**Background**

Laboratories that purify compounds on preparative HPLC columns need a bench pump to push solvent through the column. They run two such pumps side by side and blend the two streams. The liquid end wears and gets contaminated, so users want to change it themselves between jobs. Smaller liquid ends will follow for the same module. We expect to build 600 pumps a year. It is a premium instrument: reliability and clean solvent matter more than the last saving in cost.

**Goals**

- Deliver 0.5 to 80 mL/min against up to 250 bar.
- Pulsing flow is acceptable, but no gap in it may last longer than 0.5 s.
- Change the liquid end without tools, turning nothing harder than 1 N m.
- Blend the pump's stream with a second one at full pressure, in a chamber that opens for cleaning.
- A blocked line must stop the pump without damage.
- Run from its own panel, or over the laboratory's shared RS-422 line.

**Constraints**

- At most 360 mm wide, 600 mm deep and 220 mm high over everything that sticks out, and at most 21 kg.
- Modules stack. The one above stands on four rubber feet, 17 mm across at the ground, 210 mm apart across and 363.5 mm apart front to back.
- Solvents are water, methanol, acetonitrile and ethanol. Nothing they touch may corrode or swell.
- Ports: 1/4-28 for the liquid end, flat-bottomed for 1/8 in tube at the inlet and coned for 1/16 in tube at the outlet; 10-32 coned for blending.
- 230 V mains through a C14 inlet.
- Two options are sold separately: a splash door over the liquid end, and a tubing mast on either side, held by two M4 screws 125 mm apart.

## Design

**What 250 bar and 80 mL/min ask for**

Solvent compresses, so a stroke delivers less than it sweeps. I therefore size for 100 mL/min and 275 bar. That is 27.5 MPa x 100 mL/min = 46 W into the liquid, so the difficulty is force and sealing, not power.

Two pistons in turn would give smoother flow, but they double the seals, valves and head. The brief accepts gaps, so I take one piston and a quick refill. At 80 mL/min an 8 mm piston with a 10 mm stroke needs 159 strokes a minute, and a quarter-turn refill lasts only 94 ms. A 12 mm piston pushes back with 3.1 kN at 275 bar. I choose 10 mm by 10 mm: 0.785 mL a stroke, 102 strokes a minute at 80 mL/min, 127 at 100, and 27.5 x 78.5 = 2.16 kN.

**Driving the piston**

A ball screw would stop and reverse about 200 times a minute at 80 mL/min. A cam lets the motor turn one way. Mine rises over 270 degrees, steadily except for 15 degree blends at both ends, and falls in the remaining 90. The steady rise is 10 mm in 255 degrees, or 2.25 mm per radian. With both return springs the load is about 2.31 kN, which takes 5.2 N m at the cam.

A motor in line with the camshaft on the pulley side would stand through the case. A 2:1 toothed belt lets the 118 mm long NEMA 34 stepper lie under the drive block, and halves the torque to 2.6 N m before friction. At 4.3 A peak the motor should give 8.5 x 4.3 / (6 x 1.41) = 4.3 N m.

The cam is 16MnCr5, case-hardened and ground, 16 mm wide on a 25 mm base radius. Against a 35 mm track roller the contact pressure is √(2310 x 113,000 x 0.097 / (π x 16)), about 710 MPa on the steady rise and 740 on the tighter curve where the refill begins, which suits a hardened track. The roller sits in a 42CrMo4 pushrod sliding in a bronze sleeve. Cam and roller run in grease in a closed pocket of a milled 6061 block. A flag on the camshaft passes a light barrier once a turn, so the board knows when to hurry the refill and where to park with the rod drawn back.

The rod only touches the piston's cup, so there is no coupling to undo. A spring in the head returns the piston with 54 N or more; suction can never exceed 0.1 MPa x 78.5 = 8 N, and the rest is for seal friction.

**A head that comes off by hand**

The head is a closed cartridge with its own piston, spring, seal and valves. Four screws would need a tool. A threaded ring round the head, say 45 mm across, needs 0.2 x 45 x 375 = 3.4 N m to press with 375 N. An M8 x 1 thumbscrew gives that force at 0.6 N m. It sits in a stirrup that drops behind two jaws on the mount, and its point finds a conical dimple in the head. A 2 mm pin in the seat keeps the outlet upward.

Thrust closes through screw, stirrup, jaws, mount and drive block, so the sheet-metal case carries none of it. The stirrup is 17-4PH. Each leg narrows to 3.75 x 15 mm above its toe and, with the piston's spring added, carries 1.12 kN about 3.7 mm off centre: 117 MPa bending plus 20 MPa tension. The bridge sees about 170 MPa beside the thread.

**What the solvent touches**

The head, valve housings and cages are 316 steel; grade 5 titanium would save some 90 g, but dry methanol can crack it. The piston is zirconia, the balls ruby, the seats sapphire, the gaskets PEEK. The 4 mm balls lift 1.2 mm. The piston seal is a spring-energised UHMW-PE U-ring, open to the liquid, with a PEEK ring behind it that leaves 0.05 mm round the piston. Pressure on the seal's annulus tries to part the head with 2.4 kN; two M4 A4-80 screws take it at about 136 MPa. Leakage drips from a 3 mm hole under the spacer, where it is seen. Three of the four solvents burn, and the fan draws air in through the vents under the head, so a tray on the mount catches the drips above them. It is bent and welded from 1.5 mm 304 steel and held by two M4 screws; a polyethylene hose, to be packed with the pump and still missing from the model, leads from its 6 mm spout to waste. It ends behind the inlet tube, so a leaking fitting still drips past it, in front of the vents. That stays open: the tray must reach forward under the fitting, with a slot for the tube.

For blending, a passive tee costs less but depends on the flow to mix, and 0.5 mL/min does little. I use two chambers in a 316 body, each with a stir bar, turned through the wall by magnets on a small gear motor. That avoids a shaft seal at 250 bar. The wall is 3 mm behind the magnets and 2.5 mm at the ends of the fixing holes, where it sees roughly 27.5 x 6 / 2.5 = 66 MPa. An M22 x 1 cap and a piston with a PTFE lip seal open it for cleaning.

**Case, panel and making 600**

Chassis, inner wall, cover and the flat mixer panel are 1.5 mm steel, punched and bent where needed: no tooling of their own beyond small forming punches for dimples and tie bridges, provided holes stay clear of bends and threads get drawn collars. The bezel carries 15 screw posts, 30 key openings and six vents, so I mould it in flame-retardant PBT with 1 degree of draft. PC-ABS would shrink less, but spilt acetonitrile softens it. The mould is cut for PBT's shrinkage, and how flat the bezel stays is to be tested. The keypad is one embossed PET film over a key board, with a window for a two-line display.

Block, motor plate, mount and stirrup are milled, with pockets rounded at the corners. Head, valve and mixer metalwork is turned and cross-drilled with stock drills. Seals are turned from rod, so they need no moulds. Motor, pulleys, belt, bearings, roller, 48 V supply, fan, switch, inlet, display, balls and stir bars are bought. A shroud moulded round the switch keeps its mains tabs from spills.

**Putting it together**

The drive is built apart: sleeve, mount, spring, pushrod with roller, cam, then the camshaft from the side, lid, flag, motor plate, motor and belt. Feet, inlet, supply and fan go on the chassis. The drive drops into a slot open at the top of the front wall, followed by the inner wall with the main board. Then come the bezel, the cover, the mixer on its panel and the tray under the mount. The head is assembled apart and clamped on last.

**Check against the brief**

- *Flow and pressure:* 80 mL/min needs 102 strokes a minute before compression losses, against 127 sized for. The stresses above are static ones at 275 bar; fatigue has to be worked out for the stirrup's square notches and thread, and for the head screws, whose preload rests on a PEEK spacer that creeps. Motor torque at speed, leakage and accuracy at 0.5 mL/min are to be tested. Full flow also needs a short inlet tube of about 2.4 mm bore.
- *Gaps under 0.5 s:* met at 80 mL/min, where refill takes 0.15 s and recompression under 0.05 s. Missed at the low end if the cam simply resumes delivery speed: about 1.3 mL of water must shrink 1.1%, which takes 1.7 s at 0.5 mL/min, and the blend adds to it. Methanol shrinks more than twice as much, so no fixed cam angle suits every solvent: the board must hurry through an angle worked out from the solvent and the pressure, which it cannot read until the module below is fitted. To be tested.
- *Tool-free change:* 0.6 N m at the thumbscrew, met by calculation; the tube nuts should need 0.55 N m at most, to be tested by hand. The price is a preload well below the thrust, so the head lifts by the clamp's stretch on every stroke, about 0.01 mm from the bridge alone. Whether the screw creeps loose is to be tested. A loose head could break its tube under pressure, so the wing needs a catch on the stirrup that holds it at whatever angle it comes tight. Missed until it has one. How the catch grips has to be worked out: the preload stretches the bridge by only 0.01 x 375 / 2160 = 0.0017 mm, which the screw gives back in 0.6 degrees, so plain teeth on the wing are too coarse.
- *Smaller liquid ends:* any with the same barrel, notched rim, cup and dimple should fit the mount; not shown until one is drawn.
- *Blending:* chamber and access are there; its wall sees roughly 66 of 316 steel's 205 MPa yield, but bending at the flat has to be worked out. Magnet grip and mixing are to be tested.
- *Blocked line:* the motor should stall near 450 bar on the steady rise, an estimate. In the last 15 degrees the cam's slope fades and the same torque pushes harder. This is the weakest point and could burst a tube; a trip at a set pressure needs an added pressure module. Missed until every pump has that module, and a relief valve to waste at the head's outlet for blocks too sudden for it. The module's trip has to be worked out, and a valve that passes the 100 x 360 / 255 = 141 mL/min of the steady rise. To be tested.
- *Panel and RS-422:* the panel is there, and board and rear wall have the openings for a serial socket; socket and line driver have yet to be added, and the shared line is to be tested.
- *Size:* 321 x 538 x 197 mm over mast pads, mixer, thumbscrew and fan screws, met. *Mass:* 18.6 kg, met, with 2.4 kg left for the pressure module, relief valve and thumbscrew's catch.
- *Stacking:* four dimples, 21 mm across their floors, lie on the given centres, met. Sag of the cover is to be tested.
- *Solvents:* materials chosen for all four, with 316 steel in the head for methanol's sake and PBT in the bezel for acetonitrile's; soak test to follow.
- *Ports and mains:* 1/4-28 flat at the inlet and coned at the outlet, three coned 10-32 on the mixer, and a C14 inlet, met.
- *Options:* two M4 inserts a side, 125 mm apart, met. The door has its seat, hinge slots and catch plate; the door itself is not designed.

None of these is in the model that follows yet, and all hold up its release:

1. Cap the outlet pressure.
2. Lock the thumbscrew.
3. Extend the tray under the inlet fitting and add its hose.
4. Add the RS-422 socket and line driver.

design.py (build123d, millimetres) builds the pieces and their assembly, and ends with product, the parts list, where each made piece names the folder of its shop programs. Its other words: bodies: what moves as one, the first standing still; joins: how the copies of a body hold; joints: a tree, each at 0 in the pose drawn; stops: copies that meet at the end of a range; couples: gears, screws, belts and cables; followers: pushed along until they touch; springs: their two ends; order: each copy with the way it comes from, and how far; show: about six seconds of the product at work; pushed: stays until it is moved on; yearly: how many are made in a year; spec: the ratings, loads, sizes and flows of such a product; harnesses: wires and cables with their ends, holds and runs, cut to length. Part 1 of 3:

FILE: design.py
"""Preparative HPLC solvent delivery pump: one cam-driven piston, a clamp-on 100 mL/min head and a dynamic mixer."""
import math

from build123d import *


# Case
WIDTH, DEPTH, BOTTOM, TOP, CORNER = 280, 464, 10, 197, 7
T, BEND = 1.5, 1.5  # sheet, inside radius
SIDE, FLOOR, SEAM = WIDTH / 2, BOTTOM + T, 0.4
CHASSIS_SIDE = SIDE - T - 0.25  # leaves the coated cover room to slide on
FEET = [(x, y) for x in (-105, 105) for y in (46.5, 410)]  # a stacked module's feet stand in the dimples above them
DIMPLE_D, DIMPLE_H = 21, 1.8
FRONT_SCREWS, REAR_Y, BAY_SCREW_Y, SILL_SCREW = [(33.5, 171.5), (33.5, 46.5)], 452, 327, (302.5, 19)
UPPER_Z, PANEL_Z = FRONT_SCREWS[0][1], 73
PANEL_Y, PANEL_TOP, PANEL_R = 316, 138, 4
PANEL_SCREWS = [(BAY_SCREW_Y, PANEL_Z), (REAR_Y, PANEL_Z)]
BOTH_SIDES = [*FRONT_SCREWS, SILL_SCREW, (REAR_Y, UPPER_Z)]
RIGHT_SCREWS = [*BOTH_SIDES, (BAY_SCREW_Y, UPPER_Z)]
LEFT_SCREWS = [*BOTH_SIDES, (REAR_Y, PANEL_Z)]
FLANGE, SILL, COLLAR = 21, 18, 1.2  # the chassis's flanges and tapped collars
BAY_X, BAY_Y, BAY_FOOT = 30, 316, 18  # inner wall round the mixer's bay
BAY_SCREWS = [(70, BAY_Y + 11), (115, BAY_Y + 11), (BAY_X + 11, 360), (BAY_X + 11, 440)]
BAY_WINDOW = (372, 160, 52, 42)  # y, z, length, height: pressure module and mixer sockets
FAN_AT, FAN, FAN_T, FAN_PITCH = (-55, 140), 80, 25, 71.5  # blows outward
GRILLE, GRILLE_HOLE, GRILLE_PITCH = 7, 7, 9
INLET_AT, EARTH_AT, TAB_AT = (-112, 85), (-55, 445), (250, 70)
LUG, LOCK_T, NUT_H = 0.8, 0.9, 3.2  # ring terminals, lock washers and nuts on the earth stud
UPPER_LUG = LUG + LOCK_T + NUT_H
SUPPLY_AT, SUPPLY, SUPPLY_HOLES = (-62, 296), (115, 215, 30), (50, 150)
FRONT_WINDOWS = [(-26, 77, 30, 24), (-74, 146, 84, 72), (69, 44, 96, 42)]  # switch, panel leads, air
REAR_WINDOWS = [(15.5, 160, 16, 34), (17, 98, 16, 68)]  # serial socket, contact strip
BRIDGE = (20, 5, 3.5)  # lanced for cable ties
BRIDGES = [(-127, 388), (-127, 270), (-127, 150), (-62, 95), (12, 226), (12, 280)]

# Bezel and panel; fields are x, z, width, height
BEZEL_D, WALL, RECESS, DRAFT = 25, 3.5, 1, 1
KEYPAD, KEYPAD_R = (-75, 141.5, 118, 99), 5
DOOR = (71.5, 103.5, 123.5, 174)  # seat of an optional door
HINGE_SLOTS = [(130.7, 182.5, 10.4, 3), (130.7, 31.2, 10.4, 3)]
CATCH, LABEL, STRIP = (-2.6, 104, 9, 24), (103, 76, 30, 8.5), (-75.2, 76.7, 119, 15.6)
VENTS = [(x, 27 + 14.7 * row, w, 7) for x, w in ((-75.2, 118), (68.7, 98)) for row in range(3)]
SWITCH_AT, SWITCH_CUT = (-26.5, STRIP[1]), (19.4, 13)
SHROUD, SHROUD_WALL, SHROUD_Y = (*SWITCH_AT, 28, 21), 2, 31  # shuts the mains tabs off from vents and spills
DISPLAY, DISPLAY_HOLES, DISPLAY_Y = (-74.3, 173.2, 88.5, 14), (113, 31), 11.5
PANE, PANE_T, PANE_LEDGE = (*DISPLAY[:2], 98, 23), 1, 2.5
KEY, KEY_PITCH, KEY_RISE, KEY_SLOPE = (13.5, 8), (17.2, 12.3), 0.6, 50
KEY_FILM, FILM = 0.26, 0.5  # thickness of the keypad and of the name strip
KEY_X = [-121 + KEY_PITCH[0] * n + 5.9 * (n > 1) for n in range(6)]
KEY_Z = [152.1 - KEY_PITCH[1] * n for n in range(5)]
KEYS = [(x, z) for z in KEY_Z for x in KEY_X]
KEY_BOARD, KEY_BOARD_Y, PCB = (-75, 127, 105, 62), 9.1, 1.6
KEY_POSTS = [(KEY_X[n] + KEY_PITCH[0] / 2, KEY_Z[m] - KEY_PITCH[1] / 2) for n in (0, 2, 4) for m in (0, 3)]
DISPLAY_POSTS = [(DISPLAY[0] + i * DISPLAY_HOLES[0] / 2, DISPLAY[1] + k * DISPLAY_HOLES[1] / 2) for i in (-1, 1) for k in (-1, 1)]
BEZEL_POSTS = [(-127, 77), (-3, 180), (-52, 77), (127, 160), (127, 22)]
PAD, PAD_H, PAD_Z = 12.5, 4, (29, 154)  # for mast clamps
PAD_Y = BEZEL_D - PAD / 2
BOARD, BOARD_AT, BOARD_HOLES, STANDOFF = (140, 140), (391, 118), (124, 128), 8  # main board
BOARD_X = BAY_X + T - STANDOFF
BOARD_POSTS = [(BOARD_AT[0] + i * BOARD_HOLES[0] / 2, BOARD_AT[1] + k * BOARD_HOLES[1] / 2) for i in (-1, 1) for k in (-1, 1)]

# Rocker switch; the depths inside it count from the rocker's pivot
ROCKER_TILT, ROCKER_PIVOT, ROCKER_SKIRT = 10, 1, 2
SWITCH_DEPTH, SWITCH_TAB, TAB_PITCH = 12.5, (0.8, 4.8, 7.5), 7
SWITCH_WELL, SWITCH_FLOOR, ROCKER_STOP = (15.6, 11.3, 5.6), 12.3, (2.5, 1.2)
ROCKER_STEM, STEM_BORE, PLUNGER_D, PLUNGER_LIFT = (4.3, 8), 2.7, 2.6, 0.5
ROCKER_SPRING = dict(wire=0.35, outer=2.5, active_coils=8, free_length=7, fitted_length=5)  # 3.8 to 4.6 N
BLADE, BLADE_T, FULCRUM, HORN, HORN_PLAY = (14, 4.5, 4), 0.5, 10.5, 0.7, 0.3
BLADE_LEAN = math.radians(ROCKER_TILT)  # the blade tips as far as the rocker, the other way
PLUNGER_REACH = (FULCRUM * math.cos(BLADE_LEAN) - BLADE_T - PLUNGER_D / 2) / math.cos(2 * BLADE_LEAN)  # to the middle of its round nose
STEM_SWEEP = ROCKER_STEM[1] * math.sin(2 * BLADE_LEAN) + ROCKER_STEM[0] / 2 * math.cos(2 * BLADE_LEAN) - FULCRUM * math.sin(BLADE_LEAN)
CRADLE = 2 * STEM_SWEEP + 0.04  # between the blade's walls, by which the stem forces a stuck contact open

# Mount and clamp
HEAD_X, HEAD_Z = 69, 144
MOUNT, MOUNT_R, MOUNT_DROP, MOUNT_Y, MOUNT_T = (97, 65), 9, 8, -4, 17
WINDOW = (HEAD_X, HEAD_Z - MOUNT_DROP, MOUNT[0] + 3, MOUNT[1] + 3)
SEAT_D, SEAT_CHAMFER, JAW_EDGE = 39, 2, 0.6
BORE_CHAMFER, SPRING_PIN, HEAD_PIN_R, HEAD_PIN_SINK = 0.4, (2, 10), 17.8, 6.5  # the pin keeps the outlet up
JAW_IN, JAW_OUT, JAW_TOP, JAW_LOW, JAW_H, JAW_LIP, JAW_SLOT = 27.8, 46.5, 21.5, 23.5, 10.5, 5.5, 31.3
MOUNT_BOLTS = [(x, y) for x in (-38, 38) for y in (-16, 16)]
FLANGE_SCREWS = [(x, 32) for x, _ in MOUNT_BOLTS[::2]]
TRAY, TRAY_Z, TRAY_TOP, TRAY_SCREWS = (36, 22, 9), 63, 116, [(-13, -34), (13, -34)]  # catches the seal's leakage above the vents
SPOUT = (6, 4, 12)  # outside, bore, length
STIRRUP_W, STIRRUP_H, LEG, BRIDGE_Y, BRIDGE_T, TOE = 61.5, 15, 7, -48.5, 13, 4.8
SLOT_R = 12.5  # the jaws' slots run out in a curve, on which the stirrup's toes rest
SLOT_END = math.sqrt(SLOT_R**2 - (SLOT_R - JAW_SLOT + STIRRUP_W / 2) ** 2) - STIRRUP_H / 2
HOOK_Y, NOTCH_X, NOTCH_W = MOUNT_Y - JAW_H + JAW_LIP, JAW_IN - 0.3, 6
THUMB_THREAD, THUMB_L, KNURL_D, KNURL_L = 8, 17.5, 7, 5.5  # M8 x 1
TIP_D, TIP_L, POINT = 6, 3, 2  # a 90 degree point, which finds the like dimple from 2 aside
HUB_D, HUB_L, WING_SPAN, WING_T, WING_L, WING_TURN = 11, 7.5, 28, 3.2, 5.5, 12

# Head
HEAD_D, HEAD_Y, HEAD_L, SPACER_L, RIM_L = 35, -47, 29, 14, 4
VALVE_Y, VALVE_AF, OUTLET = -34, 12.7, (33.5, 11)  # a housing's reach from the axis, and the length of its hexagon
INLET = (23.8, 5)
STROKE, PISTON_D, PISTON_L, PISTON_Y, OVERRUN = 10, 10, 68, -30, 1
CYLINDER_D, HEAD_SCREW_R, HEAD_SCREW_SINK = 11, 12, 4.5
SEAL_D, SEAL_L, LIP, FLARE, BACKUP_D, BACKUP_L, BACKUP_SINK = 14.5, 4.5, 0.6, 0.2, 18, 4, 1.5
GLAND_L = SEAL_L + 0.3
VALVE_THREAD, VALVE_THREAD_L, VALVE_NOSE, VALVE_FLOOR, VALVE_END, PASSAGE = 12, 6.5, 3.3, 7, 7.2, 2.5  # M12 x 1
CAGE_D, CAGE_L, CHAMBER, GASKET_L, VALVE_SEAT, BALL = 8, 7.6, (5.2, 3.9), 0.7, (6.5, 2), 4
SEAT_BORE, SEAT_MOUTH, SEAT_ANGLE, CAGE_HOLE, CAGE_RING = 3, 3.8, 60, 1.5, 1.75
SEAT_FIT, CARTRIDGE_L = VALVE_SEAT[0] + 0.02, CAGE_L + 2 * GASKET_L
SEAT_LEAN = math.radians(SEAT_ANGLE / 2)
BALL_Z = VALVE_SEAT[1] - SEAT_MOUTH / 2 / math.tan(SEAT_LEAN) + BALL / 2 / math.sin(SEAT_LEAN)
LIFT = VALVE_SEAT[1] + CHAMBER[1] - BALL_Z - BALL / 2
PORT, PORT_THREAD, PORT_DEPTH = (6.35, 0.907), 5.2, 6.6  # 1/4-28 port
CONE_CORE, CONE_L, PILOT, CONE_BORE = 4.05, 3.3, (1.65, 2.3), 1.2  # 40 degree seat for a ferrule on 1/16 in tube
BARREL_D, BARREL_L, BARREL_BORE, SPIGOT, HEAD_NOTCH = 32, 56, 20, (17, 2), 2.4
GUIDE_D, GUIDE_L, GUIDE_RIM = 14, 12, 2
CAP_THREAD, CAP_PLUG, CAP_L = 24, 7, 4  # M24 x 1
PISTON_SPRING = dict(wire=1.8, outer=16.8, active_coils=8, free_length=48, fitted_length=32)  # 54 to 88 N
HOLDER_D, HOLDER_L, HOLDER_RIM, CUP_SKIRT, CUP_L, NOSE_D, NOSE_L = 12.8, 16, 3, 7, 10, 10, 24
CUP_FIT = BARREL_BORE - 0.1
SPACER_Y = HEAD_Y + HEAD_L
GUIDE_Y = GUIDE_L - RIM_L
SPRING_Y = GUIDE_Y + GUIDE_RIM
HOLDER_Y = SPRING_Y + PISTON_SPRING["fitted_length"] - HOLDER_L
CUP_Y = HOLDER_Y + HOLDER_L + HOLDER_RIM - CUP_SKIRT
CONTACT_Y = CUP_Y + CUP_L + NOSE_L

# Drive
BLOCK, BLOCK_H, BLOCK_L, BLOCK_FLANGE, BLOCK_Y = 60, 80, 255, (88, 12), MOUNT_Y + MOUNT_T
SLEEVE_D, SLEEVE_Y, SLEEVE_L, SLEEVE_END, TUNNEL_D = 36, 64, 76, 4, 40
SLEEVE_FIT, SLEEVE_HOLE, NIPPLE_Y, GREASE_GROOVE = SLEEVE_D + 0.04, 8, 106, (32, 3)
ROD_D, ROD_L, ROD_NOSE, ROLLER_AT, FORK, FORK_L = 30, 105, (14, 28), 93, 19.2, 31
ROD_FIT = ROD_D - 0.07
ROD_SPRING = dict(wire=2, outer=24, active_coils=6, free_length=46, fitted_length=32)
DOG_Y, DOG_D, DOG_R = 122, 4, 12.5
ROLLER_D, ROLLER_W, PIN_D = 35, 18, 15  # PWTR15
CAM_BASE, CAM_W, CAM_BORE, CAM_RISE, CAM_BLEND = 25, 16, 17, 270, 15  # degrees of delivery, and of speeding up and slowing down in it
ROLLER_Y = CONTACT_Y + ROLLER_AT
CAM_Y = ROLLER_Y + ROLLER_D / 2 + CAM_BASE
POCKET, POCKET_R, POCKET_DEPTH = (32, 114), 11, 77
POCKET_Y = SLEEVE_Y + SLEEVE_L + POCKET[1] / 2
LID, LID_HOLES = (56, 126), (46, 94)
BEARING, TAIL_BEARING, COLLAR_D, STUB_D = (17, 40, 12), (15, 35, 11), 22, 15  # a 6203 locates the shaft, a 6202 floats; both seats H7
SHAFT_FIT, TAIL_FIT, PIN_BORE = BEARING[0] + 0.01, TAIL_BEARING[0] + 0.01, PIN_D - 0.02  # k5 twice, and a press fit
BEARING_X, TAIL_X = BLOCK / 2 - BEARING[2] - 0.1, 2 - BLOCK / 2  # their left faces
SHAFT_LEFT, SHAFT_RIGHT, KEY_W, KEY_SINK, KEYWAY = 35.5, 67, 5, 3, 2.3
PLATE_T, PLATE_Y, PLATE_TOP, PLATE_X = 8, (82, BLOCK_Y + BLOCK_L + 2), 176, HEAD_X + BLOCK / 2
PLATE_BOLTS = [(y, HEAD_Z + z) for y in (124, 260) for z in (-21, 21)]
PLATE_FEET = [(PLATE_X + PLATE_T / 2, y) for y in (90, 191, 260)]
MOTOR, MOTOR_L, MOTOR_PITCH, MOTOR_Z, MOTOR_SHAFT = 86, 118, 69.6, 58, 14  # NEMA 34
MOTOR_PILOT, MOTOR_TRAVEL = 73, 6  # it slides in slots to tension the belt
SMALL_PULLEY, LARGE_PULLEY, PULLEY_L, BELT_SPAN = (30, 46.6, 33), (60, 94.35, 50), 28, 109.9  # HTD 5M: teeth, outside, hub
MOTOR_Y = CAM_Y - math.sqrt(BELT_SPAN**2 - (HEAD_Z - MOTOR_Z) ** 2)
MOTOR_BOLTS = [(MOTOR_Y + i * MOTOR_PITCH / 2, MOTOR_Z + k * MOTOR_PITCH / 2) for i in (-1, 1) for k in (-1, 1)]
PULLEY_X = HEAD_X + SHAFT_RIGHT
FLAG_R, FLAG_T, FLAG_THREAD, SENSOR_Y, SENSOR_HOLES = 27, 1, 9, CAM_Y + 44, 19
FLAG_PIN_R, FLAG_PIN_SINK = 5.3, 8  # times the flag to the cam's key

# Mixer
MIXER_X, MIXER_Y, MIXER_Z, MIXER_D, MIXER_L = 159, 420, 35, 36, 45
BOSS_D, BOSS_T, BOSS_Z = 42, 4, 50
MIXER_CAP_D, MIXER_NECK, MIXER_CAP_L, MIXER_DISH, OUTLET_AF, OUTLET_Z = 33.5, 24, 12.5, 25, 8, 96
INLET_Z, INLET_TURN = 41, 28
CONE_PORT, CONE_THREAD, CONE_DEPTH = (4.83, 0.794), 5, 6.2  # 10-32 coned port
LOWER_D, LOWER_Z, MIXER_BORE, DIVIDER_Z, DIVIDER_T, UPPER_TOP = 11, 39.5, 12, 50, 2.5, 58
MIXER_THREAD, LEDGE_Z, LEDGE_D, LEDGE_T, STEM_D = 22, 69.5, 18, 2.5, 10  # M22 x 1
NOSE, RISER, RETAINER_L, MIXER_SEAL_L, FRIT, FRIT_RECESS = (7, 8.5), (2.2, 23), 6.5, 3.5, (6.35, 1), (5, 0.4)
ROTOR_D, ROTOR_L, WELL_D, WELL_L, MAGNET, MAGNET_R = 16, 6.5, 18, 6, (4, 3), 5  # the two magnets face opposite ways
MIXER_SCREWS, GEARMOTOR_HOLES = [(-5.5, 15.5), (5.5, 15.5)], 17
ROTOR_X = SIDE + 2.9

PITCH = {3: 0.5, 4: 0.7, 5: 0.8, 6: 1}
UP = (Align.CENTER, Align.CENTER, Align.MIN)
CUT = Mode.SUBTRACT
X, Y, Z = Vector(1, 0, 0), Vector(0, 1, 0), Vector(0, 0, 1)


def facing(way, *points):
    """Places whose z points that way; y stays up where it can."""
    return [Plane(point, X if way.Z else Z.cross(way), way).location for point in points]


def front(y):
    """The plane at depth y, seen from the front."""
    return Plane.XZ.offset(-y)


def steps(*rounds, z=0, mode=Mode.ADD):
    """Cylinders end to end along z, each as diameter and length."""
    for d, length in rounds:
        with Locations((0, 0, z)):
            Cylinder(d / 2, length, align=UP, mode=mode)
        z += length


def rims(piece, *places):
    """The circular edges of these diameters and heights."""
    circles = piece.edges().filter_by(GeomType.CIRCLE)
    return [e for e in circles for d, z in places if abs(2 * e.radius - d) < 0.01 and (e.arc_center - Z * z).length < 0.01]


def tapped(d, depth, pitch=None):
    """A blind thread with its core hole."""
    pitch = pitch or PITCH[d]
    Hole(d / 2, depth)
    Hole((d - pitch) / 2, depth + 2 * pitch)


def fields(*boxes, radius=0, less=0, mode=Mode.ADD):
    """Rectangles by middle and size."""
    for u, v, w, h in boxes:
        with Locations((u, v)):
            RectangleRounded(w - less, h - less, radius, mode=mode) if radius else Rectangle(w - less, h - less, mode=mode)


def channel(width, height, radius=BEND):
    """Section of a sheet bent to a U, standing on its outside."""
    with BuildSketch() as section:
        for inset, mode in ((0, Mode.ADD), (T, CUT)):
            with BuildSketch(mode=mode) as outline:
                fields((0, (height + inset) / 2, width - 2 * inset, height - inset))
                fillet(outline.vertices().group_by(Axis.Y)[0], radius + T - inset)
    return section.sketch


def collars(d, places):
    """Tapped collars drawn out of the sheet; z points from its outer face inward."""
    with Locations(*places):
        Cylinder((d + T) / 2, T + COLLAR, align=UP)
        Cylinder(d / 2, T + COLLAR, align=UP, mode=CUT)


def grid(at, pitch):
    return [(at[0] + i * pitch[0] / 2, at[1] + k * pitch[1] / 2) for i in (-1, 1) for k in (-1, 1)]


# ---- Case


def make_chassis():
    outer, knee = CHASSIS_SIDE, BEND + T
    flat, middle, height = outer - knee, (BEZEL_D + DEPTH) / 2, TOP - BOTTOM - T - 1
    with BuildPart() as chassis:
        with BuildSketch(Plane((0, middle, BOTTOM), Y, X)):
            add(channel(DEPTH - BEZEL_D, height))
        extrude(amount=flat, both=True)
        with BuildSketch(Plane((0, middle, BOTTOM), X, -Y)):
            add(channel(2 * outer, SILL))
        extrude(amount=(DEPTH - BEZEL_D) / 2 - FLANGE - 2, both=True)
        with BuildSketch(Plane((0, BEZEL_D, BOTTOM + 8), X, Z), Plane((0, DEPTH, BOTTOM + 8), -X, Z)):
            add(channel(2 * outer, FLANGE))
        extrude(amount=TOP - CORNER - BOTTOM - 10)
        with BuildSketch(front(BEZEL_D)):
            fields(*FRONT_WINDOWS, (HEAD_X, HEAD_Z + BLOCK_H / 2, BLOCK + 1, 2 * BLOCK_H + 1))
            with Locations(*BEZEL_POSTS):
                Circle(4.8 / 2)
            with Locations(*[(HEAD_X + x, HEAD_Z + z) for x, z in MOUNT_BOLTS]):  # room for their heads
                Circle(11 / 2)
        extrude(amount=-T, mode=CUT)
        with BuildSketch(front(DEPTH)):
            fields(*REAR_WINDOWS, (*INLET_AT, 27.5, 32))
            with Locations(FAN_AT):
                with GridLocations(FAN_PITCH, FAN_PITCH, 2, 2):
                    Circle(5.3 / 2)
                with GridLocations(GRILLE_PITCH, GRILLE_PITCH, GRILLE, GRILLE):
                    Rectangle(GRILLE_HOLE, GRILLE_HOLE)
        extrude(amount=T, mode=CUT)
        with BuildSketch(Plane.XY.offset(BOTTOM)):
            with Locations(*grid(SUPPLY_AT, SUPPLY_HOLES), *BAY_SCREWS, *PLATE_FEET):
                Circle(4.5 / 2)
            with Locations(EARTH_AT):
                Circle(4 / 2)
            fields(*[(x, y, BRIDGE[1], BRIDGE[0]) for x, y in BRIDGES])
        extrude(amount=T, mode=CUT)
        half, rise = BRIDGE[0] / 2, BRIDGE[2]
        ramp = [(-half, 0), (rise - half, rise), (half - rise, rise), (half, 0)]
        with BuildSketch(*[Plane((x, y, BOTTOM), Y, X) for x, y in BRIDGES]):
            Polygon(*ramp, *[(u, v + T) for u, v in ramp[::-1]], align=None)
        extrude(amount=BRIDGE[1] / 2, both=True, dir=X)
        collars(4, [(x, y, BOTTOM) for x, y in FEET])
        collars(4, facing(Y, *[(HEAD_X + x, BEZEL_D, HEAD_Z + z) for x, z in FLANGE_SCREWS]))
        collars(5, facing(X, *[(-outer, y, z) for y, z in LEFT_SCREWS]))
        collars(5, facing(-X, *[(outer, y, z) for y, z in (*BOTH_SIDES, PANEL_SCREWS[1])]))
    return chassis.part


def make_cover():
    with BuildPart() as cover:
        with BuildSketch(Plane((0, BEZEL_D + SEAM, TOP), X, Y)):
            add(channel(WIDTH, TOP - BOTTOM, CORNER - T))
        extrude(amount=DEPTH - BEZEL_D - SEAM, dir=Y)
        for z, mode in ((TOP - T, Mode.ADD), (TOP, CUT)):
            with Locations(*[(x, y, z - DIMPLE_H) for x, y in FEET]):
                Cone(DIMPLE_D / 2, DIMPLE_D / 2 + DIMPLE_H, DIMPLE_H, align=UP, mode=mode)
        with BuildSketch(Plane.YZ.offset(SIDE)):
            with Locations((PANEL_Y - SEAM, PANEL_TOP + SEAM)):
                RectangleRounded(DEPTH, TOP, PANEL_R, align=(Align.MIN, Align.MAX))
        extrude(amount=-T, mode=CUT)
        with Locations(*facing(X, *[(SIDE, y, z) for y, z in RIGHT_SCREWS]), *facing(-X, *[(-SIDE, y, z) for y, z in LEFT_SCREWS])):
            Hole(5.5 / 2, T)
    return cover.part


def make_inner_wall():
    right, knee, top = CHASSIS_SIDE, BEND + T, TOP - CORNER - 2
    with BuildPart() as wall:
        with BuildSketch(Plane(((BAY_X + right) / 2, BAY_Y, FLOOR + knee))):
            add(channel(right - BAY_X, DEPTH - BAY_Y - 4))
        extrude(amount=top - FLOOR - knee)
        with BuildSketch(Plane.YZ.offset(right - knee)):  # the short leg takes the side screws, above the sill
            fields((DEPTH, TOP / 2, 2 * (DEPTH - BAY_Y - FLANGE), TOP), (BAY_Y, BOTTOM, 4 * FLANGE, 2 * SILL + 4))
        extrude(amount=knee, mode=CUT)
        for start, way, length in (((52, BAY_Y, FLOOR), X, 76), ((BAY_X, DEPTH - 12, FLOOR), -Y, 110)):  # feet
            with BuildSketch(Plane(start, Z.cross(way), way)):
                with Locations((BAY_FOOT, 0)):
                    add(channel(2 * BAY_FOOT, knee + 1))
                fields((2 * BAY_FOOT, 0, 2 * BAY_FOOT, 4 * knee), mode=CUT)
            extrude(amount=length, dir=way)
        with BuildSketch(Plane.YZ.offset(BAY_X)):
            fields(BAY_WINDOW)
            with Locations(*BOARD_POSTS):
                Circle(4.2 / 2)
        extrude(amount=T, mode=CUT)
        collars(4, [(x, y, FLOOR) for x, y in BAY_SCREWS])
        collars(5, facing(-X, (right, BAY_SCREW_Y, UPPER_Z), (right, BAY_SCREW_Y, PANEL_Z)))
    return wall.part


def bezel_body(inset):
    """The bezel's drafted outside, or with an inset the room inside it."""
    with BuildPart() as body:
        with BuildSketch(front(BEZEL_D)) as outline:
            fields((0, (TOP + BOTTOM) / 2, WIDTH, TOP - BOTTOM), less=2 * inset)
            fillet(outline.vertices().group_by(Axis.Y)[-1], CORNER - inset)
            fillet(outline.vertices().group_by(Axis.Y)[0], 1.2)
        extrude(amount=BEZEL_D - inset, taper=DRAFT)
    return body.part


def keypad_outline(less=0):
    with BuildSketch() as outline:
        fields(KEYPAD, less=less)
        fillet(outline.vertices().group_by(Axis.X)[0].sort_by(Axis.Y)[-1], KEYPAD_R - less / 2)
    return outline.sketch


def strip_outline(less=0):
    with BuildSketch() as outline:
        fields(STRIP, less=less)
        fillet(outline.vertices().group_by(Axis.X)[0], STRIP[3] / 2 - 0.5)
    return outline.sketch


def bezel_moulding():
    with BuildPart() as bezel:
        add(bezel_body(0))
        fillet(bezel.faces().sort_by(Axis.Y)[0].edges(), 0.6)
        with BuildSketch(front(BEZEL_D)):
            fields(*[(side * SIDE, z, 2 * PAD_H, PAD) for side in (-1, 1) for z in PAD_Z], radius=1)
        extrude(amount=PAD, taper=DRAFT)
        add(bezel_body(WALL), mode=CUT)
        with BuildSketch(front(BEZEL_D)):  # the pads are hollow behind
            fields(*[(side * (SIDE - WALL), z, 2 * PAD_H - 0.4, PAD - 4) for side in (-1, 1) for z in PAD_Z])
        extrude(amount=PAD - 2, taper=DRAFT, mode=CUT)
        for places, end, d, pilot in ((BEZEL_POSTS, BEZEL_D, 8, 3.5), (KEY_POSTS, KEY_BOARD_Y, 5.6, 2.4), (DISPLAY_POSTS, DISPLAY_Y, 5, 1.8)):
            with Locations(*facing(-Y, *[(x, end, z) for x, z in places])):
                slope = (end - WALL) * math.tan(math.radians(DRAFT))
                Cone(d / 2, d / 2 + slope, end - WALL, align=UP)
                Cone(pilot / 2, pilot / 2 - slope * 0.6, end - WALL + 1.3, align=UP, mode=CUT)
        for less, taper, mode in ((0, DRAFT / 2, Mode.ADD), (2 * SHROUD_WALL, -DRAFT, CUT)):
            with BuildSketch(front(WALL)):
                fields(SHROUD, less=less)
            extrude(amount=WALL - SHROUD_Y, taper=taper, mode=mode)
        with BuildSketch(front(0)):
            add([keypad_outline(), strip_outline()])
            fields(DOOR, CATCH)
        extrude(amount=-RECESS, taper=3 * DRAFT, mode=CUT)
        for field, depth in ((LABEL, FILM), (PANE, PANE_T)):
            with BuildSketch(front(RECESS)):
                fields(field)
            extrude(amount=-depth, taper=3 * DRAFT, mode=CUT)
        with BuildSketch(front(0)):
            fields(*VENTS, radius=1)
            fields(PANE, radius=1, less=2 * PANE_LEDGE)
            fields(*HINGE_SLOTS)
            fields(WINDOW, radius=MOUNT_R + 1.5)
        extrude(amount=-WALL, taper=DRAFT, mode=CUT)
        with BuildSketch(front(RECESS)):
            fields((*SWITCH_AT, *SWITCH_CUT))
            with Locations(*KEYS):  # wider than the keys, so that the film can flex
                SlotOverall(KEY[0] + 2, KEY[1] + 2)
        extrude(amount=RECESS - WALL, mode=CUT)
    return bezel.part


def make_bezel():
    with BuildPart() as bezel:
        add(bezel_moulding())
        with Locations(*[place for side in (-1, 1) for place in facing(X * side, *[(side * (SIDE + PAD_H), PAD_Y, z) for z in PAD_Z])]):
            Hole(5 / 2, PAD_H + WALL + 0.5)
    return bezel.part


def keypad_blank():
    with BuildSketch() as blank:
        add(keypad_outline(0.6))
        fields(DISPLAY, radius=1.5, mode=CUT)
    return blank.sketch


def make_keypad_film():
    with BuildPart() as film:
        extrude(keypad_blank(), KEY_FILM)
        for z, mode in ((KEY_FILM, Mode.ADD), (0, CUT)):
            with BuildSketch(Plane.XY.offset(z)):
                with Locations(*KEYS):
                    SlotOverall(*KEY)
            extrude(amount=KEY_RISE, taper=KEY_SLOPE, mode=mode)
    return film.part


def plate(field, thickness, radius, less=0.6):
    with BuildPart() as flat:
        with BuildSketch():
            fields((0, 0, *field[2:]), radius=radius, less=less)
        extrude(amount=thickness)
    return flat.part


def make_pane():
    return plate(PANE, PANE_T, 1)


def make_serial_label():
    return plate(LABEL, FILM / 2, 0.5)


def make_door_catch():
    return plate(CATCH, 2, 1)


def make_name_strip():
    with BuildPart() as strip:
        with BuildSketch():
            add(strip_outline(0.6))
            fields((SWITCH_AT[0] + 2, SWITCH_AT[1], 25.4, 20), mode=CUT)
        extrude(amount=FILM)
    return strip.part


def board(size, holes):
    with BuildPart() as bare:
        with BuildSketch():
            Rectangle(*size)
            with Locations(*holes):
                Circle(3.2 / 2, mode=CUT)
        extrude(amount=PCB)
    return bare.part


KEY_BOARD_HOLES = [(x - KEY_BOARD[0], z - KEY_BOARD[1]) for x, z in KEY_POSTS]


def make_key_board():
    return board(KEY_BOARD[2:], KEY_BOARD_HOLES)


def make_main_board():
    socket = [(9.12 - BOARD[0] / 2, REAR_WINDOWS[0][1] - BOARD_AT[1] + k * 12.5) for k in (-1, 1)]  # D-sub 9
    return board(BOARD, grid((0, 0), BOARD_HOLES) + socket)


# ---- Mount and clamp


def make_mount():
    """z points out of its face."""
    with BuildPart() as mount:
        with BuildSketch():
            fields((0, -MOUNT_DROP, *MOUNT), radius=MOUNT_R)
        extrude(amount=-MOUNT_T)
        with BuildSketch() as jaws:
            fields(((JAW_IN + JAW_OUT) / 2, (JAW_TOP - JAW_LOW) / 2, JAW_OUT - JAW_IN, JAW_TOP + JAW_LOW))
            fillet(jaws.vertices().group_by(Axis.X)[-1].sort_by(Axis.Y)[-1], 4.5)
            mirror(about=Plane.YZ)
        extrude(amount=JAW_H)
        chamfer(mount.edges().group_by(Axis.Z)[-1], JAW_EDGE)
        with BuildSketch():
            fields((0, SLOT_END - SLOT_R + MOUNT[1] / 2, 2 * JAW_SLOT, MOUNT[1]), radius=SLOT_R)
        extrude(amount=JAW_H - JAW_LIP, mode=CUT)
        CounterBoreHole(BARREL_D / 2, SEAT_D / 2, -MOUNT_Y)
        chamfer(rims(mount, (SEAT_D, 0)), SEAT_CHAMFER)
        chamfer(rims(mount, (BARREL_D, MOUNT_Y)), BORE_CHAMFER)
        with Locations((0, -HEAD_PIN_R, MOUNT_Y)):
            Hole(SPRING_PIN[0] / 2, HEAD_PIN_SINK)
        with Locations(*TRAY_SCREWS):
            tapped(4, 7)
        with Locations(*facing(-Z, *[(x, y, -MOUNT_T) for x, y in MOUNT_BOLTS])):
            tapped(6, 13.5)
    return mount.part


def stirrup_outline():
    outer, nose, tip = STIRRUP_W / 2, BRIDGE_Y - BRIDGE_T, HOOK_Y + TOE
    with BuildSketch() as outline:
        with BuildLine():
            Polyline((outer, nose + 3), (outer, tip), (-outer, tip), (-outer, nose + 3))
            ThreePointArc((-outer, nose + 3), (0, nose), (outer, nose + 3))
        make_face()
        fillet(outline.vertices().group_by(Axis.Y)[0], 7)
        fields((0, 0, STIRRUP_W - 2 * LEG, -2 * BRIDGE_Y), radius=4.5, mode=CUT)
    return outline.sketch


def make_stirrup():
    """Lies flat, with y as on the pump."""
    with BuildPart() as stirrup:
        with BuildSketch():
            add(stirrup_outline())
            fields(*[(side * (NOTCH_X + LEG), HOOK_Y - NOTCH_W / 2, 2 * LEG, NOTCH_W) for side in (-1, 1)], mode=CUT)
        extrude(amount=STIRRUP_H / 2, both=True)
        with Locations(*facing(-Y, (0, BRIDGE_Y - BRIDGE_T, 0))):
            Hole(THUMB_THREAD / 2, BRIDGE_T)
    return stirrup.part


def make_thumbscrew():
    with BuildPart() as screw:
        steps((TIP_D, TIP_L), (THUMB_THREAD, THUMB_L - TIP_L - 2), (THUMB_THREAD - 1.8, 2), (KNURL_D + 0.08, KNURL_L))
        chamfer(rims(screw, (TIP_D, 0)), POINT)
        chamfer(rims(screw, (THUMB_THREAD, TIP_L), (KNURL_D + 0.08, THUMB_L + KNURL_L)), 0.6)
    return screw.part


def make_wing():
    with BuildPart() as wing:
        with BuildSketch():
            Circle(HUB_D / 2 + 0.15)
        extrude(amount=HUB_L, taper=DRAFT)
        fillet(wing.edges().group_by(Axis.Z)[-1], 1)
        with BuildSketch():
            SlotOverall(WING_SPAN, WING_T)
        extrude(amount=WING_L, taper=DRAFT)
        steps((KNURL_D, KNURL_L), mode=CUT)
    return wing.part


def make_drip_tray():
    """Bent, with its ends and spout welded in; x counts from the head's axis, y and z are the pump's."""
    (width, depth, rim), (outside, bore, length) = TRAY, SPOUT
    middle = MOUNT_Y - depth / 2
    with BuildPart() as tray:
        with BuildSketch(Plane((0, middle, TRAY_Z), Y, X)):
            add(channel(depth, TRAY_TOP - TRAY_Z))
        extrude(amount=width / 2, both=True)
        with Locations((0, middle - T, TRAY_Z + rim)):  # only the back reaches up to the mount
            Box(2 * width, depth, TRAY_TOP, align=UP, mode=CUT)
        with Locations(*[(side * (width - T) / 2, middle, TRAY_Z + (T + rim) / 2) for side in (-1, 1)]):
            Box(T, depth - 2 * T, rim - T)
        with Locations((0, SPACER_Y + SPACER_L / 2, TRAY_Z - length)):  # right under the leak drain
            Cylinder(outside / 2, length + T, align=UP)
            Cylinder(bore / 2, length + T, align=UP, mode=CUT)
        with Locations(*facing(-Y, *[(x, MOUNT_Y - T, HEAD_Z + z) for x, z in TRAY_SCREWS])):
            Hole(4.5 / 2, T)
    return tray.part


# ---- Head: z runs from the front to the rear, y points down


def make_liquid_head():
    floor, ledge = PISTON_Y - STROKE - OVERRUN - HEAD_Y, HEAD_L - BACKUP_SINK
    with BuildPart() as head:
        steps((HEAD_D, HEAD_L))
        chamfer(rims(head, (HEAD_D, 0)), 0.6)
        Cone(TIP_D / 2, 0, TIP_D / 2, align=UP, mode=CUT)
        steps((CYLINDER_D, ledge - GLAND_L - floor), (SEAL_D, GLAND_L), (BACKUP_D, BACKUP_SINK), z=floor, mode=CUT)
        chamfer(rims(head, (CYLINDER_D, ledge - GLAND_L)), 0.8)  # clears the running lip, and opens the seal's groove to the pressure
        chamfer(rims(head, (SEAL_D, ledge)), 0.4)
        for side in (-1, 1):
            with Locations(*facing(Y * side, (0, side * HEAD_D / 2, VALVE_Y - HEAD_Y))):
                tapped(VALVE_THREAD, HEAD_D / 2 - VALVE_FLOOR - 2, 1)
                Hole(PASSAGE / 2, HEAD_D / 2)
        with Locations(*facing(-Z, (-HEAD_SCREW_R, 0, 0), (HEAD_SCREW_R, 0, 0))):
            CounterBoreHole(4.5 / 2, 8 / 2, HEAD_SCREW_SINK)
    return head.part


def ferrule_seat(depth):
    """The room of the cone and of the tube's pilot, from this depth downward."""
    with BuildPart() as seat:
        steps(PILOT, z=-depth - CONE_L - PILOT[1])
        with Locations((0, 0, -depth - CONE_L)):
            Cone(PILOT[0] / 2, CONE_CORE / 2, CONE_L, align=UP)
    return seat.part


def valve_housing(reach, hexagon, bore):
    length, lead = reach - VALVE_END, 0.7
    with BuildPart() as housing:
        with BuildSketch(Plane.XY.offset(length)):
            RegularPolygon(VALVE_AF / 2, 6, major_radius=False)
        extrude(amount=-hexagon)
        with Locations((0, 0, length - hexagon)):
            Cone(VALVE_AF / 2 + hexagon * 1.5, VALVE_AF / 2 - 0.2, hexagon, align=UP, mode=Mode.INTERSECT)
        steps((VALVE_THREAD - 2 * lead, length - hexagon))  # its nose lands before the gaskets are crushed
        steps((VALVE_THREAD, VALVE_THREAD_L - lead), z=VALVE_NOSE + lead)
        with Locations((0, 0, VALVE_NOSE)):
            Cone(VALVE_THREAD / 2 - lead, VALVE_THREAD / 2, lead, align=UP)
        steps((CAGE_D, VALVE_FLOOR + CARTRIDGE_L - VALVE_END), (bore, length), mode=CUT)
        with Locations((0, 0, length)):
            CounterBoreHole((PORT[0] - PORT[1]) / 2, PORT[0] / 2, PORT_THREAD, PORT_DEPTH)
    return housing.part


def make_outlet_housing():
    with BuildPart() as housing:
        add(valve_housing(*OUTLET, CONE_BORE))
        with Locations((0, 0, OUTLET[0] - VALVE_END)):
            add(ferrule_seat(PORT_DEPTH), mode=CUT)
    return housing.part


def make_inlet_housing():
    return valve_housing(*INLET, PASSAGE)


def make_valve_cage():
    with BuildPart() as cage:
        steps((CAGE_D - 0.06, CAGE_L))
        steps(VALVE_SEAT, CHAMBER, mode=CUT)
        with Locations((0, 0, CAGE_L)):
            Hole(CHAMBER[0] / 2, 0.6)
        with PolarLocations(CAGE_RING, 4):  # the liquid passes round the ball's stop
            Hole(CAGE_HOLE / 2)
    return cage.part


def ring(outside, bore, length, z=0):
    with BuildPart() as part:
        steps((outside, length), z=z)
        Hole(bore / 2)
    return part.part


def make_valve_gasket():
    return ring(CAGE_D - 0.06, PASSAGE, GASKET_L)


def make_valve_seat():
    with BuildPart() as seat:
        steps((SEAT_FIT, VALVE_SEAT[1]))
        with Locations((0, 0, VALVE_SEAT[1])):
            CounterSinkHole(SEAT_BORE / 2, SEAT_MOUTH / 2, counter_sink_angle=SEAT_ANGLE)
    return seat.part


def lip_seal(bore, rod, length):
    """A U-ring, open toward -z; its lips are drawn free, and bend in to enter the bore and take the rod."""
    side = [(FLARE, 0), (FLARE, 0.6), (0, length - 2), (0, length)]
    with BuildPart() as seal:
        with BuildSketch(Plane.XZ):
            Polygon(*[(bore / 2 + flare - 0.02, z) for flare, z in side], *[(rod / 2 - flare + 0.02, z) for flare, z in side[::-1]], align=None)
        revolve()
        add(ring(bore - 2 * LIP, rod + 2 * LIP, length - 2), mode=CUT)
    return seal.part


def make_piston_seal():
    return lip_seal(SEAL_D, PISTON_D, SEAL_L)


def make_backup_ring():
    return ring(BACKUP_D - 0.06, PISTON_D + 0.1, BACKUP_L)


def make_spacer():
    with BuildPart() as spacer:
        steps((HEAD_D, SPACER_L))
        steps((BACKUP_D, BACKUP_L - BACKUP_SINK), (12, SPACER_L), mode=CUT)
        with Locations((0, 0, SPACER_L)):
            Hole(SPIGOT[0] / 2, SPIGOT[1] + 0.5)
        with Locations((-HEAD_SCREW_R, 0), (HEAD_SCREW_R, 0)):
            Hole(4.5 / 2)
        with Locations(*facing(Y, (0, HEAD_D / 2, SPACER_L / 2))):  # leak drain
            Hole(3 / 2, HEAD_D / 2)
    return spacer.part


def head_notch():
    return SlotCenterPoint((0, HEAD_PIN_R + 2), (0, HEAD_PIN_R), HEAD_NOTCH)


def make_bearing_housing():
    end = RIM_L + BARREL_L
    with BuildPart() as housing:
        steps((SPIGOT[0] - 0.06, SPIGOT[1]), (HEAD_D, RIM_L), (BARREL_D - 0.08, BARREL_L), z=-SPIGOT[1])
        chamfer(rims(housing, (BARREL_D - 0.08, end)), 0.8)
        steps((GUIDE_D, SPIGOT[1] + GUIDE_L), (BARREL_BORE, end), z=-SPIGOT[1], mode=CUT)
        with Locations((0, 0, end)):
            tapped(CAP_THREAD, CAP_PLUG + 2, 1)
        with Locations(*facing(-Z, (-HEAD_SCREW_R, 0, 0), (HEAD_SCREW_R, 0, 0))):
            tapped(4, 8)
        with BuildSketch():
            add(head_notch())
        extrude(amount=RIM_L, mode=CUT)
    return housing.part


def make_piston_guide():
    with BuildPart() as guide:
        steps((GUIDE_D - 0.06, GUIDE_L), (BARREL_BORE - 0.5, GUIDE_RIM))
        Hole(PISTON_D / 2 + 0.05)
    return guide.part


def coil(spring):
    return ring(spring["outer"], spring["outer"] - 2 * spring["wire"], spring["fitted_length"])


def make_piston_spring():
    return coil(PISTON_SPRING)


def make_piston():
    with BuildPart() as piston:
        steps((PISTON_D, PISTON_L))
        chamfer(piston.edges().filter_by(GeomType.CIRCLE), 0.5)
    return piston.part


def make_piston_holder():
    with BuildPart() as holder:
        steps((HOLDER_D, HOLDER_L), (PISTON_SPRING["outer"], HOLDER_RIM))
        chamfer(rims(holder, (HOLDER_D, 0)), 0.4)
        steps((PISTON_D + 0.05, PISTON_Y + PISTON_L - HOLDER_Y), mode=CUT)
    return holder.part


def make_piston_cup(d=CUP_FIT):
    with BuildPart() as cup:
        steps((d, CUP_L), (NOSE_D, NOSE_L))
        chamfer(rims(cup, (NOSE_D, CUP_L + NOSE_L)), 0.8)
        steps((PISTON_SPRING["outer"] + 0.7, CUP_SKIRT), mode=CUT)
    return cup.part


def make_head_cap():
    with BuildPart() as cap:
        steps((CAP_THREAD, CAP_PLUG - 2), (CAP_THREAD - 1.5, 2), (BARREL_D - 0.5, CAP_L))
        chamfer(rims(cap, (CAP_THREAD, 0)), 0.7)
        chamfer(rims(cap, (BARREL_D - 0.5, CAP_PLUG + CAP_L)), 2.5)  # leads the head into the mount
        Hole(NOSE_D / 2 + 0.25)
        with Locations((-9, 0, CAP_PLUG + CAP_L), (9, 0, CAP_PLUG + CAP_L)):  # for a pin spanner
            Hole(3 / 2, 3)
    return cap.part


# ---- Drive


def make_drive_housing():
    """Its origin lies on the piston's axis, with y as on the pump."""
    half, top = BLOCK / 2, BLOCK_H / 2
    with BuildPart() as housing:
        with BuildSketch():
            fields((0, BLOCK_Y + BLOCK_L / 2, BLOCK, BLOCK_L), (0, BLOCK_Y + BLOCK_FLANGE[1] / 2, *BLOCK_FLANGE))
        extrude(amount=top, both=True)
        with BuildSketch(Plane.XY.offset(top)):  # its floor and the lid keep the grease in
            fields((0, POCKET_Y, *POCKET), radius=POCKET_R)
        extrude(amount=-POCKET_DEPTH, mode=CUT)
        with Locations(*[(x, y, top) for x, y in grid((0, POCKET_Y), LID_HOLES)]):
            tapped(3, 8)
        with Locations(*facing(-Y, (0, BLOCK_Y, 0))):
            CounterBoreHole(SLEEVE_D / 2, TUNNEL_D / 2, SLEEVE_Y + SLEEVE_END - BLOCK_Y, SLEEVE_Y + SLEEVE_L + 10 - BLOCK_Y)
            for places, d in ((MOUNT_BOLTS, 6.6), (FLANGE_SCREWS, 4.5)):
                with Locations(*places):
                    Hole(d / 2, BLOCK_FLANGE[1])
        with Locations(*facing(X, (half, CAM_Y, 0))):  # the motor plate shuts the larger bearing in
            CounterBoreHole(TAIL_BEARING[1] / 2, BEARING[1] / 2, half - BEARING_X)
        with Locations(*facing(X, *[(half, y, z - HEAD_Z) for y, z in PLATE_BOLTS])):
            tapped(6, 14)
        with Locations(*facing(-X, *[(-half, SENSOR_Y, k * SENSOR_HOLES / 2) for k in (-1, 1)])):
            tapped(3, 7)
        with Locations(*facing(-X, (-half, DOG_Y, 0), (-half, NIPPLE_Y, 0))):
            Hole(6 / 2, half)
    return housing.part


def make_cam_lid():
    with BuildPart() as lid:
        with BuildSketch():
            RectangleRounded(*LID, 3)
            with GridLocations(*LID_HOLES, 2, 2):
                Circle(3.4 / 2, mode=CUT)
        extrude(amount=T)
    return lid.part


def make_guide_sleeve():
    with BuildPart() as sleeve:
        steps((TUNNEL_D - 1, SLEEVE_END), (SLEEVE_FIT, SLEEVE_L - SLEEVE_END))
        steps((ROD_NOSE[0] + 1, SLEEVE_END), (ROD_D, SLEEVE_L), mode=CUT)
        chamfer(rims(sleeve, (SLEEVE_FIT, SLEEVE_L)), 0.6)
        steps(GREASE_GROOVE, z=NIPPLE_Y - SLEEVE_Y - GREASE_GROOVE[1] / 2, mode=CUT)
        with Locations(*facing(-X, *[(-SLEEVE_D / 2, 0, y - SLEEVE_Y) for y in (DOG_Y, NIPPLE_Y)])):
            Hole(SLEEVE_HOLE / 2, SLEEVE_D / 2)
    return sleeve.part


DOG_SLOT = (DOG_Y - CONTACT_Y + STROKE / 2, STROKE + DOG_D + 2 * OVERRUN, DOG_D + 0.1)  # middle, length, width


def make_pushrod(d=ROD_FIT):
    with BuildPart() as rod:
        steps(ROD_NOSE, (d, ROD_L - ROD_NOSE[1]))
        chamfer(rims(rod, (ROD_NOSE[0], 0), (d, ROD_NOSE[1]), (d, ROD_L)), 0.8)
        with Locations((0, 0, ROD_L - FORK_L)):
            Box(FORK, ROD_D, FORK_L, align=UP, mode=CUT)
        with Locations(*facing(X, (0, 0, ROLLER_AT))):
            Hole(PIN_BORE / 2)
        with BuildSketch(Plane.YZ.offset(0.5 - DOG_R)):
            with Locations((0, DOG_SLOT[0])):
                SlotOverall(*DOG_SLOT[1:], rotation=90)
        extrude(amount=-5, mode=CUT)
    return rod.part


def make_pushrod_spring():
    return coil(ROD_SPRING)


def cam_point(degrees):
    """Where the roller touches: delivery at a steady rate between two short blends, then a harmonic refill."""
    rise, blend, turn = map(math.radians, (CAM_RISE, CAM_BLEND, degrees))
    rate = STROKE / (rise - blend)
    if turn > rise:
        speed = math.pi / (2 * math.pi - rise)
        lift, slope = STROKE / 2 * (1 + math.cos(speed * (turn - rise))), -STROKE / 2 * speed * math.sin(speed * (turn - rise))
    else:
        early, late = min(turn, blend), max(turn - rise + blend, 0)
        lift, slope = rate * (turn - early + (early**2 - late**2) / (2 * blend)), rate * (early - late) / blend
    centre = Vector(CAM_BASE + ROLLER_D / 2 + lift, 0)
    return (centre - Vector(centre.X, -slope).normalized() * ROLLER_D / 2).rotate(Axis.Z, degrees + 180)


def make_cam():
    with BuildPart() as cam:
        with BuildSketch():
            with BuildLine():
                Spline([cam_point(degrees) for degrees in range(0, 360, 5)], periodic=True)
            make_face()
            Circle(CAM_BORE / 2, mode=CUT)
            fields((CAM_BORE / 2, 0, 2 * KEYWAY, KEY_W), mode=CUT)
        extrude(amount=CAM_W / 2, both=True)
    return cam.part


SHAFT_KEYS = [(0, 12), (SHAFT_RIGHT - 13, 20)]  # middle, length
CLIP_D, TAIL_CLIP_D, CLIP_GROOVE = 16.2, 14.3, 1.1  # DIN 471
SHAFT_SEATS = [(TAIL_FIT, -SHAFT_LEFT, 0.5 - CAM_W / 2), (CAM_BORE - 0.02, 0.5 - CAM_W / 2, CAM_W / 2), (SHAFT_FIT, BEARING_X, SHAFT_RIGHT - PULLEY_L)]


def make_camshaft(stock=0):
    """z is measured from the cam's middle toward the pulley."""
    with BuildPart() as shaft:
        for d, start, end in SHAFT_SEATS:
            steps((d + stock, end - start), z=start)
        steps((COLLAR_D, BEARING_X - CAM_W / 2), z=CAM_W / 2)
        steps((STUB_D - 0.02, PULLEY_L), z=SHAFT_RIGHT - PULLEY_L)
        leads = [(d + stock, start if start < 0 else end) for d, start, end in SHAFT_SEATS]
        chamfer(rims(shaft, (STUB_D - 0.02, SHAFT_RIGHT), *leads), 0.5)
        add(ring(COLLAR_D, CLIP_D, CLIP_GROOVE, z=BEARING_X + BEARING[2]), mode=CUT)
        add(ring(COLLAR_D, TAIL_CLIP_D, CLIP_GROOVE, z=TAIL_X - CLIP_GROOVE), mode=CUT)
        for (z, length), d in zip(SHAFT_KEYS, (CAM_BORE, STUB_D)):
            with BuildSketch(Plane.YZ.offset(d / 2 - KEY_SINK)):
                with Locations((0, z)):
                    SlotOverall(length, KEY_W, rotation=90)
            extrude(amount=KEY_W, mode=CUT)
        with Locations(*facing(-Z, (0, 0, -SHAFT_LEFT))):
            tapped(4, FLAG_THREAD)
            with Locations((FLAG_PIN_R, 0)):
                Hole(SPRING_PIN[0] / 2, FLAG_PIN_SINK)
    return shaft.part

def make_cam_spacer():
    return ring(20, TAIL_BEARING[0] + 0.2, -TAIL_X - TAIL_BEARING[2] - CAM_W / 2)


def make_home_flag():
    with BuildPart() as flag:
        with BuildSketch():
            Circle(12)
            fields((FLAG_R / 2, 0, FLAG_R, 8), radius=1)
            Circle(4.1 / 2, mode=CUT)
            with Locations((FLAG_PIN_R, 0)):
                Circle(SPRING_PIN[0] / 2 + 0.1, mode=CUT)
        extrude(amount=FLAG_T)
    return flag.part


def make_motor_plate():
    """Lies flat: x is the pump's y, and y its z."""
    with BuildPart() as motor_plate:
        with BuildSketch():
            fields((sum(PLATE_Y) / 2, (FLOOR + PLATE_TOP) / 2, PLATE_Y[1] - PLATE_Y[0], PLATE_TOP - FLOOR), radius=2)
            with Locations((CAM_Y, HEAD_Z)):
                Circle(TAIL_BEARING[1] / 2, mode=CUT)
            with Locations((MOTOR_Y, MOTOR_Z)):
                SlotCenterToCenter(MOTOR_TRAVEL, MOTOR_PILOT + 0.4, mode=CUT)
            with Locations(*MOTOR_BOLTS):
                SlotCenterToCenter(MOTOR_TRAVEL, 6.6, mode=CUT)
        extrude(amount=PLATE_T)
        with Locations(*[(y, z, PLATE_T) for y, z in PLATE_BOLTS]):
            CounterSinkHole(6.6 / 2, 13.5 / 2, counter_sink_angle=90)
        with Locations(*facing(-Y, *[(y, FLOOR, PLATE_T / 2) for _, y in PLATE_FEET])):
            tapped(4, 10)
    return motor_plate.part


# ---- Mixer: z is the height on the pump


def cone_port():
    """The room of a 10-32 coned port, from z = 0 downward."""
    with BuildPart() as port:
        steps((CONE_CORE, CONE_DEPTH - CONE_THREAD), (CONE_PORT[0], CONE_THREAD), z=-CONE_DEPTH)
        add(ferrule_seat(CONE_DEPTH))
    return port.part


MIXER_FLAT = SIDE + BOSS_T - MIXER_X


def make_mixer_body():
    top = MIXER_Z + MIXER_L
    with BuildPart() as body:
        steps((MIXER_D, MIXER_L), z=MIXER_Z)
        chamfer(rims(body, (MIXER_D, top)), 3)
        chamfer(rims(body, (MIXER_D, MIXER_Z)), 0.6)
        steps((LOWER_D, DIVIDER_Z - LOWER_Z), (MIXER_BORE, MIXER_L), z=LOWER_Z, mode=CUT)
        with Locations((0, 0, top)):
            tapped(MIXER_THREAD, top - LEDGE_Z - 2, 1)
        chamfer(rims(body, (MIXER_BORE, LEDGE_Z)), 0.5)
        for turn in (-INLET_TURN, INLET_TURN):
            way = X.rotate(Axis.Z, turn)
            with Locations(*facing(way, way * MIXER_D / 2 + Z * INLET_Z)):
                add(cone_port(), mode=CUT)
                Hole(CONE_BORE / 2, MIXER_D / 2)
        with Locations(*facing(-X, (MIXER_FLAT, 0, BOSS_Z))):
            Box(MIXER_D, 2 * MIXER_L, MIXER_D, align=UP, mode=CUT)
            Hole(WELL_D / 2, WELL_L)
            with Locations(*MIXER_SCREWS):
                tapped(4, 6)
    return body.part


def make_mixer_cap():
    seat, top = MIXER_Z + MIXER_L, MIXER_Z + MIXER_L + MIXER_CAP_L
    with BuildPart() as cap:
        steps((MIXER_THREAD, seat - LEDGE_Z - LEDGE_T - 1.5), (MIXER_THREAD - 1.5, 2), z=LEDGE_Z + LEDGE_T)
        chamfer(rims(cap, (MIXER_THREAD, LEDGE_Z + LEDGE_T)), 0.7)
        with BuildSketch(Plane.XZ):
            Polygon((0, seat + 0.5), (MIXER_NECK / 2, seat + 0.5), (MIXER_NECK / 2, top - 7), (MIXER_CAP_D / 2, top - 2.5), (MIXER_CAP_D / 2, top - 0.6),
                    (MIXER_CAP_D / 2 - 0.6, top), (MIXER_DISH / 2, top), (STEM_D / 2 + 1.5, top - 3.5), (0, top - 3.5), align=None)
        revolve()
        steps((STEM_D + 0.2, top), mode=CUT)
    return cap.part


NOSE_Z = UPPER_TOP + RETAINER_L + MIXER_SEAL_L - NOSE[1]
NOSE_FIT, OUTLET_HEX = NOSE[0] + 0.09, 6.5


def make_closing_piston():
    with BuildPart() as piston:
        steps((NOSE_FIT, NOSE[1]), (MIXER_BORE - 0.06, LEDGE_Z - NOSE_Z - NOSE[1]), (LEDGE_D, LEDGE_T),
              (STEM_D, OUTLET_Z - OUTLET_HEX - LEDGE_Z - LEDGE_T), z=NOSE_Z)
        with Locations((0, 0, NOSE_Z + 3.5)):  # leaves a barb that holds the retainer
            add(ring(MIXER_BORE, NOSE[0] - 0.5, 1), mode=CUT)
        chamfer(rims(piston, (NOSE_FIT, NOSE_Z)), 0.25)
        with BuildSketch(Plane.XY.offset(OUTLET_Z)):
            RegularPolygon(OUTLET_AF / 2, 6, major_radius=False)
        extrude(amount=-OUTLET_HEX)
        steps(RISER, (CONE_BORE, OUTLET_Z), z=NOSE_Z, mode=CUT)
        steps(FRIT_RECESS, z=NOSE_Z, mode=CUT)
        with Locations((0, 0, OUTLET_Z)):
            add(cone_port(), mode=CUT)
    return piston.part


def make_mixer_seal():
    return lip_seal(MIXER_BORE, NOSE_FIT, MIXER_SEAL_L)


def make_retainer():
    lip = NOSE_Z - UPPER_TOP - FRIT[1]
    with BuildPart() as retainer:
        steps((MIXER_BORE - 0.3, RETAINER_L))
        chamfer(rims(retainer, (MIXER_BORE - 0.3, RETAINER_L)), 0.9)  # leaves the seal's groove open to the pressure
        steps((FRIT_RECESS[0], lip), FRIT, (NOSE[0], RETAINER_L), mode=CUT)
    return retainer.part


def make_divider():
    with BuildPart() as divider:
        steps((MIXER_BORE + 0.04, DIVIDER_T))
        Hole(3 / 2)  # an M3 screw pulls it out for cleaning
        with PolarLocations(3.8, 4, 45):
            Hole(1.5 / 2)
    return divider.part
